**Kick-off: threaded-rod bracket for fibre raceway**

Our data-hall contractors hang plastic fibre raceway above live racks. They need a bracket that hangs on one vertical threaded rod and carries the raceway, leaving the channel's top open for laying cable. We plan 20,000 kits a year, complete with everything that goes on the rod. Aim for a works cost of 4 dollars a kit, packed.

**It must fit**
- New 5/8-11 UNC rods, 15.9 mm in diameter, lower end free, one every 1.5 m or so.
- 4 in and 6 in channels, up to 105 and 155 mm wide. Each stands on two T-shaped feet that run along it. The flanges are 3.2 mm thick, within 0.2, and reach 5.7 mm out from their stems. Over both flanges they measure 71 mm (4 in) or 122 mm (6 in). The channel's floor is 9.1 mm above the underside of the feet.

**It must do**
- Hold either channel without drilling it, fixed from below with one hand tool.
- Take up rods that stand 10 mm off their line, either way.
- Carry 150 N of filled channel, with no part of the bracket sagging 4 mm or more on a rigid rod.
- Survive a fitter pulling down with 200 N on the outer end as well, without the bracket staying bent.
- In an earthquake, hold 150 N upward, or 150 N sideways across the run, on a single fixing.
- Come out from under a filled channel that stays in place, with no fibre cut or unplugged.

**Limits**
- Nothing more than 15 mm below the feet, except at the rod itself.
- Kit mass below 0.65 kg, so that one person can lift a box of 25.
- Dry indoor air, 10 to 40 °C. Black, to match the racks; standard fasteners may stay plated.

Processes and suppliers are open.

**Design reasoning**

**One rod, and a top that stays open**

A stirrup around the channel would hang straight below the rod and spare it any bending, but its upper bar would cross the opening where cable is laid. A trapeze needs a second rod. So the bracket is a cantilever: an arm clamped to the rod at one end, with the channel lying across it.

Two loads size the arm: 150 N at the channel's middle, and a fitter's 200 N at the outer end on top of that. The fixings see 150 N up or sideways.

**A flat arm instead of strut**

Slotted strut is the obvious stock choice. Even the half-height section is 21 mm deep, and only 15 mm is allowed below the feet. A flat plate with screw heads under it takes 5 + 0.9 + 4 = 9.9 mm.

The arm is 254 x 50.8 mm, with the rod hole 25.4 mm from one end, so it reaches 228.6 mm out from the rod's axis. A 4 in channel can sit with its middle as far as 160 mm out. The worst section is where the first slot reaches full width, 31.7 mm from the rod:

- Moment: 200 x 196.9 + 150 x 128.3 = 58,600 N·mm.
- Section: (50.8 − 7.4) x 5² / 6 = 181 mm³.
- Stress: 324 MPa.

S355 carries that at 5 mm; at 4 mm it would see 506 MPa. Plain S235 would need 6 mm (225 MPa). That adds 88 g of steel to every arm and brings the kit to 643 g, almost at the mass limit. The cost aim and the mass limit both favour S355 at 5 mm.

**Two clips that slide**

The feet have flanges, so jaws can reach over them and the channel needs no holes. A fixed hook on the rod side with one sliding clip would save a screw, a nut and a washer. But it could not take up a rod that is off its line. Nor could the bracket drop straight down from a channel that stays, because the hook has to back off the flange and the arm has only 1.1 mm of play on its rod. Both clips therefore slide, and they are the same piece turned round.

Each has its own slot on the arm's centre line, one from 28 to 130 mm from the rod and the other from 139.5 to 216 mm. The 9.5 mm bridge between them ties the two sides of the arm together and gives each clip an inward stop. The screws can stand up to 181.6 mm apart. A 6 in channel needs 122 + 2 x 12 = 146 mm. Backing both clips off the flanges takes another 2 x 4.4 mm, which leaves 26.8 mm, or 13 mm of adjustment either way.

**A clip that cannot spin**

A plain clamp plate would turn with its screw and need a second tool above. Here the front of the clip is split into three fingers. The outer two step up into jaws, and the middle one slopes down at 45 degrees through the slot. Screw and tab stand at two points of one slot, so the clip stays square. The slot is 7.4 mm wide for a 6.35 mm screw and a 6.6 mm tab, with room for 0.08 mm of powder on each face.

The tab has two more jobs. Its slope stops the flange about 12 mm from the screw's axis, with some 4 mm of flange under the jaws. Its upper edge ends 4.5 mm below the arm's top, still within the thickness, so it butts on the slot's end.

**Pinching a foot that varies by 0.2 mm**

The feet run from 3.0 to 3.4 mm. The jaws' gap is 2.7 mm at the root, below the thinnest, and flares at 10 degrees to 3.57 mm at the tip, above the thickest. The flange enters easily, then lifts the slack clip a little. Tightening pulls the clip down on the foot in front and on its own heel behind, like a strap clamp. With 1,200 N in the screw, the jaws press with up to 1,200 x 7.6 / 19.6 = 465 N.

Each jaw is 10.7 mm wide in 2 mm sheet and sees 233 x 5 / 7.13 = 163 MPa at its root. Across the nut hole the base would see 465 x 12 / 15.5 = 360 MPa, less whatever the nut stiffens. Soft DC01 can yield from 140 MPa, so a small set is to be expected, but on a 3.2 mm foot the base stands only 0.16 mm off the arm at the screw. It seats before it can bend further. How much grip the set leaves in the jaws has yet to be worked out, for the thinnest foot too.

**Screw, nut and a washer that shows the torque**

Tapping the 2 mm sheet would give 1.6 threads of 1/4-20. A bought self-clinching nut gives 4.5. It sits on top of the clip, so the screw pulls it against its own shoulder and the clinch carries only torque.

The screw comes from below and takes a 7/16 in nut driver. A 9/16 in length ends 8.4 mm above the arm, past the nut's top at 6.3 mm and under the channel's floor at 9.1 mm. A 5/8 in screw would end at 10 mm and hit the floor. A 1/2 in screw would clear the nut by 0.5 mm, less than the length of its 0.8 mm point.

Paint creeps under load, so a conical spring washer sits under the head. It is 19 mm across, to bear on both sides of the slot, and goes flat after 0.5 mm at 1,200 N. That takes about 1.5 N·m, and a flat washer tells the fitter to stop. If 0.2 mm of paint settles, about 720 N remains. At a friction of 0.2 on both faces of the arm, that holds 2 x 0.2 x 720 = 290 N along the slot.

**The rod joint**

The rod hole is 17 mm and closed, since the rods have free ends. The lower 5/8-11 nut sets the height and carries the weight. The upper one clamps down through a split lock washer. The two nut faces take the bending into the rod, and friction stops the arm from swinging.

**Making 20,000 arms and 40,000 clips**

*Arm.* Laser cutting would mean about 1 m of cut in every arm. At this volume a two-station die that pierces and then blanks is cheaper per piece. It asks for slots and bridge wider than the 5 mm thickness, and corners rounded by half of it, 2.5 mm. The arm is then tumbled and powder coated black.

*Clip.* A progressive die pierces, notches and forms cold-rolled strip. The fingers point along the strip, so every bend lies across the grain. The reliefs between them are 2 mm wide, one thickness, and run past the bends. Inside radii are 1 mm. The clip is tumbled and coated with its nut seat plugged, because the nut must be pressed into bare metal.

*Bought.* Clinch nuts, screws, spring washers, rod nuts and lock washer are catalogue types.

**Assembly**

1. Press a nut into each coated clip from the jaws' side.
2. Lay the clips on their slots, tabs through, jaws facing each other.
3. Put a spring washer under each slot, hollow side up, and turn the screw in.
4. Try the travel, tighten lightly, and bag with two rod nuts and the lock washer.

On site the arm goes on the rod first. The clips are slackened by a good half turn and pushed home on the feet, and only then tightened.

**Check against the brief**

- *Rod, open top:* met. The 17 mm hole takes the 15.9 mm rod, and nothing crosses the channel.
- *Both channels, no drilling, one tool from below:* the fit is met on the given foot sizes; the jaws' grip is still to be worked out, and tried on channel samples.
- *Rods 10 mm off line:* met, 13 mm on the 6 in channel and more on the 4 in.
- *Sag under 4 mm:* met, by 1.7 mm at the load plus 0.0174 x 68.6 = 1.2 mm further out, 2.9 mm in all.
- *200 N at the end:* missed on a soft rod, which stays bent and leaves the bracket tilted. The arm itself holds at the nominal 5 mm, 324 of 355 MPa. The margin is thin: strip under 4.8 mm must be refused.
- *Earthquake:* not shown yet. Sideways, the 290 N against 150 leaves out creep of the plastic foot. Where the base hasn't seated, that can let the screw down 0.16 mm more on a 3.2 mm foot and leave 2 x 0.2 x 336 = 134 N, or less on a thicker one, so the washer needs more spring travel. Upward, 150 N alone gives 150 x 12 / 15.5 = 116 MPa across the nut hole, below DC01's 140, but the tight screw already brings up to 360 there. The clip must be calculated under the two together. Both to be tested.
- *Removal under a filled channel:* met. Both clips slide back, the lower rod nut comes off, and the arm drops.
- *15 mm below the feet:* met, 9.9 mm.
- *Mass:* met, 0.555 kg.
- *Indoor use, black:* met by powder coat and plated fasteners.
- *20,000 a year:* met by the choice of dies.
- *4 dollars:* not costed. The thinner S355 arm, two identical clips, stamping and catalogue fasteners serve it, but the aim stays open until parts, dies, coating and packing are priced.

**Weak spots**

- The clinch nut's centre is 7.6 mm from the clip's rear edge and 7.2 mm from the reliefs, where such nuts usually ask for 8.6. Moving the reliefs out would lengthen the jaws' lever. The nut is pressed in a nest that backs these edges, and samples are to be tried at 5 N·m.
- The cantilever bends the rod. Channel and fitter together put 70 N·m into it, about 320 MPa at the thread's root, which a soft rod will not take without bending. The 200 N need stays missed until two things are settled before release. The buyer has to agree to new rods in ASTM A193 grade B7, which yields at about 720 MPa, and an upper fixing has to be worked out and proved for the same 70 N·m. Both add cost outside the kit, and the model has neither.
- The screws are not captive: about six turns from tight, they come out. Above live racks that is a hazard, and a stop at the screw's end, such as an upset last thread, must be added to the design.
- Only 0.7 mm separates the screw tips from the channel's floor. How far a filled floor sags there is to be measured before release.

design.py (build123d, millimetres) builds the pieces and their assembly, and ends with product, the parts list, where each made piece names the folder of its shop programs. Its other words: bodies: what moves as one, the first standing still; joins: how the copies of a body hold; joints: a tree, each at 0 in the pose drawn; after: joints that move first; holds_by: the pair that keeps a setting, or hand, or load; stops: copies that meet at the end of a range; order: each copy with the way it comes from, and how far; show: about six seconds of the product at work; stands: false if it is held, hung or bolted down; mounted: what a wall, door or bench holds; comes_out: pulls right out; beside: lies by the product; carries: the load of its use; yearly: how many are made in a year; spec: the ratings, loads, sizes and flows of such a product; tools: tool points with their payload.

FILE: design.py
from math import cos, radians, sin, sqrt, tan

from build123d import *


# Arm plate: its origin is on the rod's axis, and it reaches out toward -x
ARM_L = 254
ARM_W = 50.8
ARM_T = 5
ARM_CHAMFER = 9.5
ARM_CORNER_R = 2.5
ROD_HOLE_D = 17  # clearance for 5/8-11 UNC or M16 threaded rod
ROD_FROM_END = 25.4
SLOT_W = 7.4  # clearance for the 1/4 in screw and the tab, with room for the powder coat
SLOT_START = 28  # from the rod's axis; under the inner clip
INNER_SLOT_L = 102
BRIDGE = 9.5
OUTER_SLOT_L = 76.5
INNER_SLOT = (-SLOT_START - INNER_SLOT_L, -SLOT_START)
OUTER_SLOT = (INNER_SLOT[0] - BRIDGE - OUTER_SLOT_L, INNER_SLOT[0] - BRIDGE)

# The channel is no part of the kit. It stands on two T-shaped feet, well inside its width, and the jaws take their outer flanges
FOOT_T = 3.2  # thickness of a flange, within 0.2
FOOT_SPAN = 71  # over both flanges of a 4 in channel, and 2 in more on a 6 in one
FOOT_HOME = 12  # from a screw's axis to the flange's edge, where the tab's slope stops it, 4 deep under the jaws

# Slide clip: its origin is on the screw's axis, and its fingers point to +x
CLIP_T = 2
CLIP_W = 32
CLIP_BACK = 7.6
CLIP_CORNER_R = 3
NUT_HOLE_D = 8.75  # mounting hole of a 1/4-20 clinch nut
BEND_R = 1
TIP_R = 1
RELIEF_W = 2
FINGER_ROOT = 7  # centre of the reliefs' round ends
JAW_LEAD = 0.8  # flat before the first bend
JAW_STEP = 65  # degrees of the joggle
JAW_FLARE = 10  # degrees; the tip stands clear of the thickest foot, and leads it in
JAW_L = 5
JAW_PINCH = 0.5  # the root is lower than the thinnest foot, so the screw draws the clip down on foot and heel, as a strap clamp
JAW_GAP = FOOT_T - JAW_PINCH
JAW_BENDS_RISE = (BEND_R + CLIP_T) * (1 - cos(radians(JAW_STEP))) + BEND_R * (cos(radians(JAW_FLARE)) - cos(radians(JAW_STEP)))
JAW_RISER = (JAW_GAP - JAW_BENDS_RISE) / sin(radians(JAW_STEP))
TAB_W = 6.6  # runs in the slot, and keeps the clip from turning with its screw
TAB_LEAD = 1.5
TAB_SLOPE = 45
TAB_L = 8  # its upper edge ends within the arm's thickness, and butts on the slot's end
JAW_W = (CLIP_W - TAB_W) / 2 - RELIEF_W
JAW_RUN = [(JAW_LEAD, JAW_STEP), (JAW_RISER, JAW_FLARE - JAW_STEP), (JAW_L, 0)]  # each flat, and the bend after it
TAB_RUN = [(TAB_LEAD, -TAB_SLOPE), (TAB_L, 0)]

# Clip screw 1/4-20 x 9/16 (ASME B18.2.1), its conical spring washer and its clinch nut
SCREW_D = 6.35
SCREW_PITCH = 25.4 / 20
SCREW_L = 14.3  # passes right through the nut, and stays under the channel's floor
SCREW_POINT = 0.8
HEAD_AF = 11.1  # for a 7/16 in nut driver
HEAD_H = 4
WASHER_D = 19  # its rim bears on both sides of the slot
WASHER_BORE = 7.1
WASHER_T = 0.9
WASHER_FREE = 1.4  # height of the free cone; 1.5 N m press it flat with 1.2 kN, and it follows as paint and foot settle
CLINCH_D = 11.1
CLINCH_H = 4.3
CLINCH_EDGE = 0.3
CLINCH_SHANK_D = NUT_HOLE_D + 0.1
CLINCH_SHANK_L = 1.4

# Rod nut 5/8-11 UNC (ASME B18.2.2) and split lock washer 5/8 (ASME B18.21.1, regular)
ROD_D = 15.875
ROD_PITCH = 25.4 / 11
NUT_AF = 23.8
NUT_H = 13.9
NUT_MOUTH_D = 18.5
HEX_FACE = 0.97  # a hexagon's bearing circle, as a share of its flats
LOCK_D = 27
LOCK_BORE = 16.3
LOCK_T = 4
LOCK_RISE = 3.5  # of the free washer, in one turn
LOCK_SPLIT = 12  # degrees

ARM_Z = HEAD_H + WASHER_T
TOP_Z = ARM_Z + ARM_T
INNER_X = INNER_SLOT[1] - SLOT_W / 2
OUTER_X = -187.3

UP = (Align.CENTER, Align.CENTER, Align.MIN)
DOWN = (Align.CENTER, Align.CENTER, Align.MAX)


def make_arm_plate():
    with BuildPart() as arm:
        with BuildSketch() as outline:
            with Locations((ROD_FROM_END - ARM_L / 2, 0)):
                Rectangle(ARM_L, ARM_W)
            chamfer(outline.vertices(), ARM_CHAMFER)
            fillet(outline.vertices(), ARM_CORNER_R)
            Circle(ROD_HOLE_D / 2, mode=Mode.SUBTRACT)
            for x0, x1 in (INNER_SLOT, OUTER_SLOT):
                with Locations(((x0 + x1) / 2, 0)):
                    SlotOverall(x1 - x0, SLOT_W, mode=Mode.SUBTRACT)
        extrude(amount=ARM_T)
    return arm.part


def finger(width, run):
    """A jaw or the guide tab: a strip that leaves the clip's base along its flats and bends."""
    with BuildPart() as strip:
        with BuildSketch(Plane.XZ):
            with BuildLine():
                at, heading = (FINGER_ROOT, CLIP_T / 2), 0
                for flat, bend in run:
                    line = PolarLine(at, flat, heading)
                    if bend:
                        at = JernArc(line @ 1, line % 1, BEND_R + CLIP_T / 2, bend) @ 1
                        heading += bend
            trace(line_width=CLIP_T)
        extrude(amount=width / 2, both=True)
        tip = strip.faces().sort_by(Axis((0, 0, 0), Vector(1, 0, 0).rotate(Axis.Y, -heading)))[-1]
        fillet(tip.edges().sort_by(SortBy.LENGTH)[:2], TIP_R)
    return strip.part


def make_slide_clip():
    jaw, tab = finger(JAW_W, JAW_RUN), finger(TAB_W, TAB_RUN)
    with BuildPart() as clip:
        with BuildSketch() as base:
            with Locations((-CLIP_BACK, 0)):
                Rectangle(CLIP_BACK + FINGER_ROOT, CLIP_W, align=(Align.MIN, Align.CENTER))
            fillet(base.vertices().group_by(Axis.X)[0], CLIP_CORNER_R)
            Circle(NUT_HOLE_D / 2, mode=Mode.SUBTRACT)
            with Locations((FINGER_ROOT, 0)), GridLocations(0, TAB_W + RELIEF_W, 1, 2):
                Circle(RELIEF_W / 2, mode=Mode.SUBTRACT)
        extrude(amount=CLIP_T)
        with GridLocations(0, CLIP_W - JAW_W, 1, 2):
            add(jaw)
        add(tab)
    return clip.part


def make_clinch_nut():
    with BuildPart() as nut:
        Cylinder(CLINCH_D / 2, CLINCH_H, align=UP)
        chamfer(nut.edges().sort_by(Axis.Z)[-1], CLINCH_EDGE)
        Cylinder(CLINCH_SHANK_D / 2, CLINCH_SHANK_L, align=DOWN)
        with Locations((0, 0, CLINCH_H)):
            CounterSinkHole(SCREW_D / 2, SCREW_D / 2 + CLINCH_EDGE, counter_sink_angle=90)
    return nut.part


def hexagon(flats, height):
    """A nut's or head's blank, its corners chamfered at 30 degrees on both faces."""
    face, rim = HEX_FACE * flats / 2, 0.6 * flats
    drop = (rim - face) * tan(radians(30))
    with BuildPart() as blank:
        with BuildSketch():
            RegularPolygon(flats / 2, 6, major_radius=False)
        extrude(amount=height)
        with BuildSketch(Plane.XZ):
            Polygon((0, 0), (face, 0), (rim, drop), (rim, height - drop), (face, height), (0, height), align=None)
        revolve(axis=Axis.Z, mode=Mode.INTERSECT)
    return blank.part


def make_clip_screw():
    head = hexagon(HEAD_AF, HEAD_H)
    with BuildPart() as screw:
        Cylinder(SCREW_D / 2, SCREW_L, align=DOWN)
        chamfer(screw.edges().sort_by(Axis.Z)[0], SCREW_POINT)
        add(head)
    return screw.part


def make_spring_washer():
    """As tightened: the cone is pressed flat."""
    with BuildPart() as washer:
        Cylinder(WASHER_D / 2, WASHER_T, align=UP)
        Hole(WASHER_BORE / 2)
    return washer.part


def make_rod_nut():
    blank = hexagon(NUT_AF, NUT_H)
    with BuildPart() as nut:
        add(blank)
        with Locations(Plane.XY.offset(NUT_H), Plane.YX):
            CounterSinkHole(ROD_D / 2, NUT_MOUTH_D / 2, counter_sink_angle=90)
    return nut.part


def make_lock_washer():
    radius = (LOCK_D + LOCK_BORE) / 4
    with BuildPart() as washer:
        with BuildLine():
            Helix(LOCK_RISE, LOCK_RISE * (1 - LOCK_SPLIT / 360), radius, center=(0, 0, LOCK_T / 2), lefthand=True)
        with BuildSketch(Plane.XZ):
            with Locations((radius, LOCK_T / 2)):
                Rectangle((LOCK_D - LOCK_BORE) / 2, LOCK_T)
        sweep(is_frenet=True)
    return washer.part


if __name__ == "__main__":
    arm, clip, clinch = make_arm_plate(), make_slide_clip(), make_clinch_nut()
    screw, washer, nut, lock = make_clip_screw(), make_spring_washer(), make_rod_nut(), make_lock_washer()
    clips = [Location((INNER_X, 0, 0), (0, 0, 180)), Location((OUTER_X, 0, 0))]
    assembly = Compound(children=[
        Location((0, 0, ARM_Z)) * arm,  # Arm plate-1
        *[place * Pos(Z=TOP_Z) * clip for place in clips],  # Slide clip
        *[place * Pos(Z=TOP_Z + CLIP_T) * clinch for place in clips],  # Clinch nut
        *[place * Pos(Z=HEAD_H) * washer for place in clips],  # Spring washer
        *[place * Pos(Z=HEAD_H) * Rot(X=180) * screw for place in clips],  # Clip screw
        Location((-123, -70.5, 0), (0, 0, 58)) * nut,  # Rod nut-1
        Location((-74, -60, NUT_AF / 2), (90, -16, 0)) * nut,  # Rod nut-2
        Location((-89, -101, -0.65), (0, 0, -30)) * Rot(-2.5, -4.6, 0) * lock,  # Lock washer-1
    ])

# The tab stops a clip where the round corners of its tip meet the round end of the slot
TAB_TIP = FINGER_ROOT + TAB_LEAD + (BEND_R + CLIP_T) * sin(radians(TAB_SLOPE)) + TAB_L * cos(radians(TAB_SLOPE))
TAB_CORNER = TAB_W / 2 - TIP_R * (1 - sin(radians(45)))
TAB_REACH = TAB_TIP + SLOT_W / 2 - sqrt((SLOT_W / 2) ** 2 - TAB_CORNER**2)
INNER_TRAVEL = [INNER_X + SCREW_D / 2 - INNER_SLOT[1], INNER_X - TAB_REACH - INNER_SLOT[0]]
OUTER_TRAVEL = [OUTER_SLOT[0] + SCREW_D / 2 - OUTER_X, OUTER_SLOT[1] - TAB_REACH - OUTER_X]
INNER_SET = 45  # where the clips stand on a 4 in channel
OUTER_SET = INNER_X - INNER_SET - FOOT_SPAN - 2 * FOOT_HOME - OUTER_X
SLACK = WASHER_FREE - WASHER_T + JAW_PINCH / 2  # frees a clip: the washer springs back, and the clip rocks up over the thickest foot
SLACKEN = round(360 * SLACK / SCREW_PITCH)  # degrees of its screw
UNSCREW = 6 * 360  # and that take the screw out
LOAD = 150  # newtons of filled channel on one bracket
HAND = 200  # newtons of a fitter who pulls on the arm

product = {
    "name": "Threaded-rod bracket for fibre raceway",
    "yearly": 20000,
    "pieces": {
        "Arm plate": {"folder": "arm_plate", "material": "structural steel S355", "finish": "#302c2d paint"},
        "Slide clip": {"folder": "slide_clip", "material": "steel DC01", "finish": "#302c2d paint"},
        "Clinch nut": {"bought": "self-clinching nut 1/4-20 UNC, black", "material": "steel", "finish": "blackened steel", "grams": 2.4,
                       "threads": [{"male": False, "d": SCREW_D, "pitch": SCREW_PITCH, "from": [0, 0, CLINCH_H], "to": [0, 0, -CLINCH_SHANK_L]}]},
        "Clip screw": {"bought": "hex cap screw 1/4-20 UNC x 9/16, grade 5, ASME B18.2.1", "material": "steel", "finish": "zinc steel", "grams": 6,
                       "threads": [{"male": True, "d": SCREW_D, "pitch": SCREW_PITCH, "from": [0, 0, 0], "to": [0, 0, -SCREW_L]}]},
        "Spring washer": {"bought": f"conical spring washer 1/4, {WASHER_D} x {WASHER_BORE} x {WASHER_T}, {WASHER_FREE} high free, flat at 1200 N, mechanically galvanised",
                          "material": "spring steel", "finish": "zinc steel", "grams": 1.7},
        "Rod nut": {"bought": "hex nut 5/8-11 UNC, ASME B18.2.2", "material": "steel", "finish": "zinc steel", "grams": 31,
                    "threads": [{"male": False, "d": ROD_D, "pitch": ROD_PITCH, "from": [0, 0, 0], "to": [0, 0, NUT_H]}]},
        "Lock washer": {"bought": "split lock washer 5/8 regular, ASME B18.21.1", "material": "spring steel", "finish": "zinc steel", "grams": 11},
    },
    "bodies": {  # each washer is loose on its screw and drops with it, but need not turn with it
        "arm": ["Arm plate-1"],
        "inner clip": ["Slide clip-1", "Clinch nut-1"],
        "outer clip": ["Slide clip-2", "Clinch nut-2"],
        "inner screw": ["Clip screw-1", "Spring washer-1"],
        "outer screw": ["Clip screw-2", "Spring washer-2"],
    },
    # The nuts are clinched in a nest that backs the clip's near edges, so that its metal flows into their undercuts
    "joins": [["Clinch nut-1", "Slide clip-1", "press"], ["Clinch nut-2", "Slide clip-2", "press"]],
    "joints": [  # a clip stays set by friction: its screw squeezes arm and foot between clip and washer, and the washer's spring keeps it tight
        {"name": "inner slide", "type": "slide", "on": "arm", "moves": "inner clip", "at": [INNER_X, 0, TOP_Z], "axis": [-1, 0, 0],
         "range": INNER_TRAVEL, "after": {"inner lock": SLACKEN}, "holds_by": ["Slide clip-1", "Arm plate-1"]},
        {"name": "outer slide", "type": "slide", "on": "arm", "moves": "outer clip", "at": [OUTER_X, 0, TOP_Z], "axis": [1, 0, 0],
         "range": OUTER_TRAVEL, "after": {"outer lock": SLACKEN}, "holds_by": ["Slide clip-2", "Arm plate-1"]},
        {"name": "inner lock", "type": "screw", "on": "inner clip", "moves": "inner screw", "at": [INNER_X, 0, TOP_Z], "axis": [0, 0, -1],
         "pitch": SCREW_PITCH, "range": [0, UNSCREW], "comes_out": True},
        {"name": "outer lock", "type": "screw", "on": "outer clip", "moves": "outer screw", "at": [OUTER_X, 0, TOP_Z], "axis": [0, 0, -1],
         "pitch": SCREW_PITCH, "range": [0, UNSCREW], "comes_out": True},
    ],
    "stops": [
        {"joint": "inner slide", "at": INNER_TRAVEL[0], "between": ["Clip screw-1", "Arm plate-1"]},
        {"joint": "inner slide", "at": INNER_TRAVEL[1], "between": ["Slide clip-1", "Arm plate-1"]},
        {"joint": "outer slide", "at": OUTER_TRAVEL[0], "between": ["Clip screw-2", "Arm plate-1"]},
        {"joint": "outer slide", "at": OUTER_TRAVEL[1], "between": ["Slide clip-2", "Arm plate-1"]},
    ],
    "order": [  # the nuts are bought black and clinched into the bare seats of the coated clips, not coated with them
        {"put": ["Arm plate-1"]},
        {"group": "inner clip", "steps": [{"put": ["Slide clip-1"]}, {"put": ["Clinch nut-1"], "from": [0, 0, 1], "travel": 10}]},
        {"group": "outer clip", "steps": [{"put": ["Slide clip-2"]}, {"put": ["Clinch nut-2"], "from": [0, 0, 1], "travel": 10}]},
        {"put": ["@inner clip"], "from": [0, 0, 1], "travel": 20},
        {"put": ["@outer clip"], "from": [0, 0, 1], "travel": 20},
        {"put": ["Spring washer-1", "Spring washer-2"], "from": [0, 0, -1], "travel": 10},
        {"put": ["Clip screw-1", "Clip screw-2"], "from": [0, 0, -1], "travel": 20},
        {"put": ["Rod nut-1", "Rod nut-2", "Lock washer-1"], "from": [0, 0, 1], "travel": 30},
    ],
    "show": [  # both clips are slackened and opened, pushed home on the feet of a 4 in channel, and only then tightened
        {"move": {"inner lock": SLACKEN, "outer lock": SLACKEN}, "seconds": 1},
        {"move": {"outer slide": -25}, "seconds": 1},
        {"move": {"inner slide": INNER_SET, "outer slide": OUTER_SET}, "seconds": 2},
        {"move": {"inner lock": 0}, "seconds": 1},
        {"move": {"outer lock": 0}, "seconds": 1},
    ],
    "stands": False,  # in use it hangs on a threaded rod, which is no part of the kit
    "mounted": ["Arm plate-1"],  # held only round its rod hole, between the rod nuts and the lock washer
    "beside": ["Rod nut-1", "Rod nut-2", "Lock washer-1"],  # loose in the kit; they go onto the rod on site
    "carries": [{"on": ["Arm plate-1"], "newtons": LOAD}],
    "spec": {
        "size": [ARM_L, None, None], "grams": 555, "rated_kg": LOAD / 10,
        "mates": [["Rod nut-1", "5/8-11"], ["Rod nut-2", "5/8-11"]],
        # Both screws are only slackened, and stay in their nuts; both clips slide back off the feet; then the lower rod nut comes off
        "swap": {"pull": [0, 0, -1], "grip": "Arm plate-1", "release": "outer slide", "then_release": "inner slide", "tools": True,
                 "undo": ["Clip screw-1", "Clip screw-2", "Rod nut-1"]},
        "loads": [  # the filled channel's weight; as much sideways and upward on a clip in an earthquake; a hand at the tip
            {"on": "Arm plate-1", "newtons": LOAD, "way": [0, 0, -1], "at": [OUTER_SLOT[1] + BRIDGE / 2, 0, TOP_Z]},
            {"on": "Slide clip-2", "newtons": LOAD, "way": [-1, 0, 0]},
            {"on": "Slide clip-2", "newtons": LOAD, "way": [0, 0, 1]},
            {"on": "Arm plate-1", "newtons": HAND, "way": [0, 0, -1], "at": [OUTER_SLOT[0] - SLOT_W / 2, 0, TOP_Z]},
        ],
    },
}
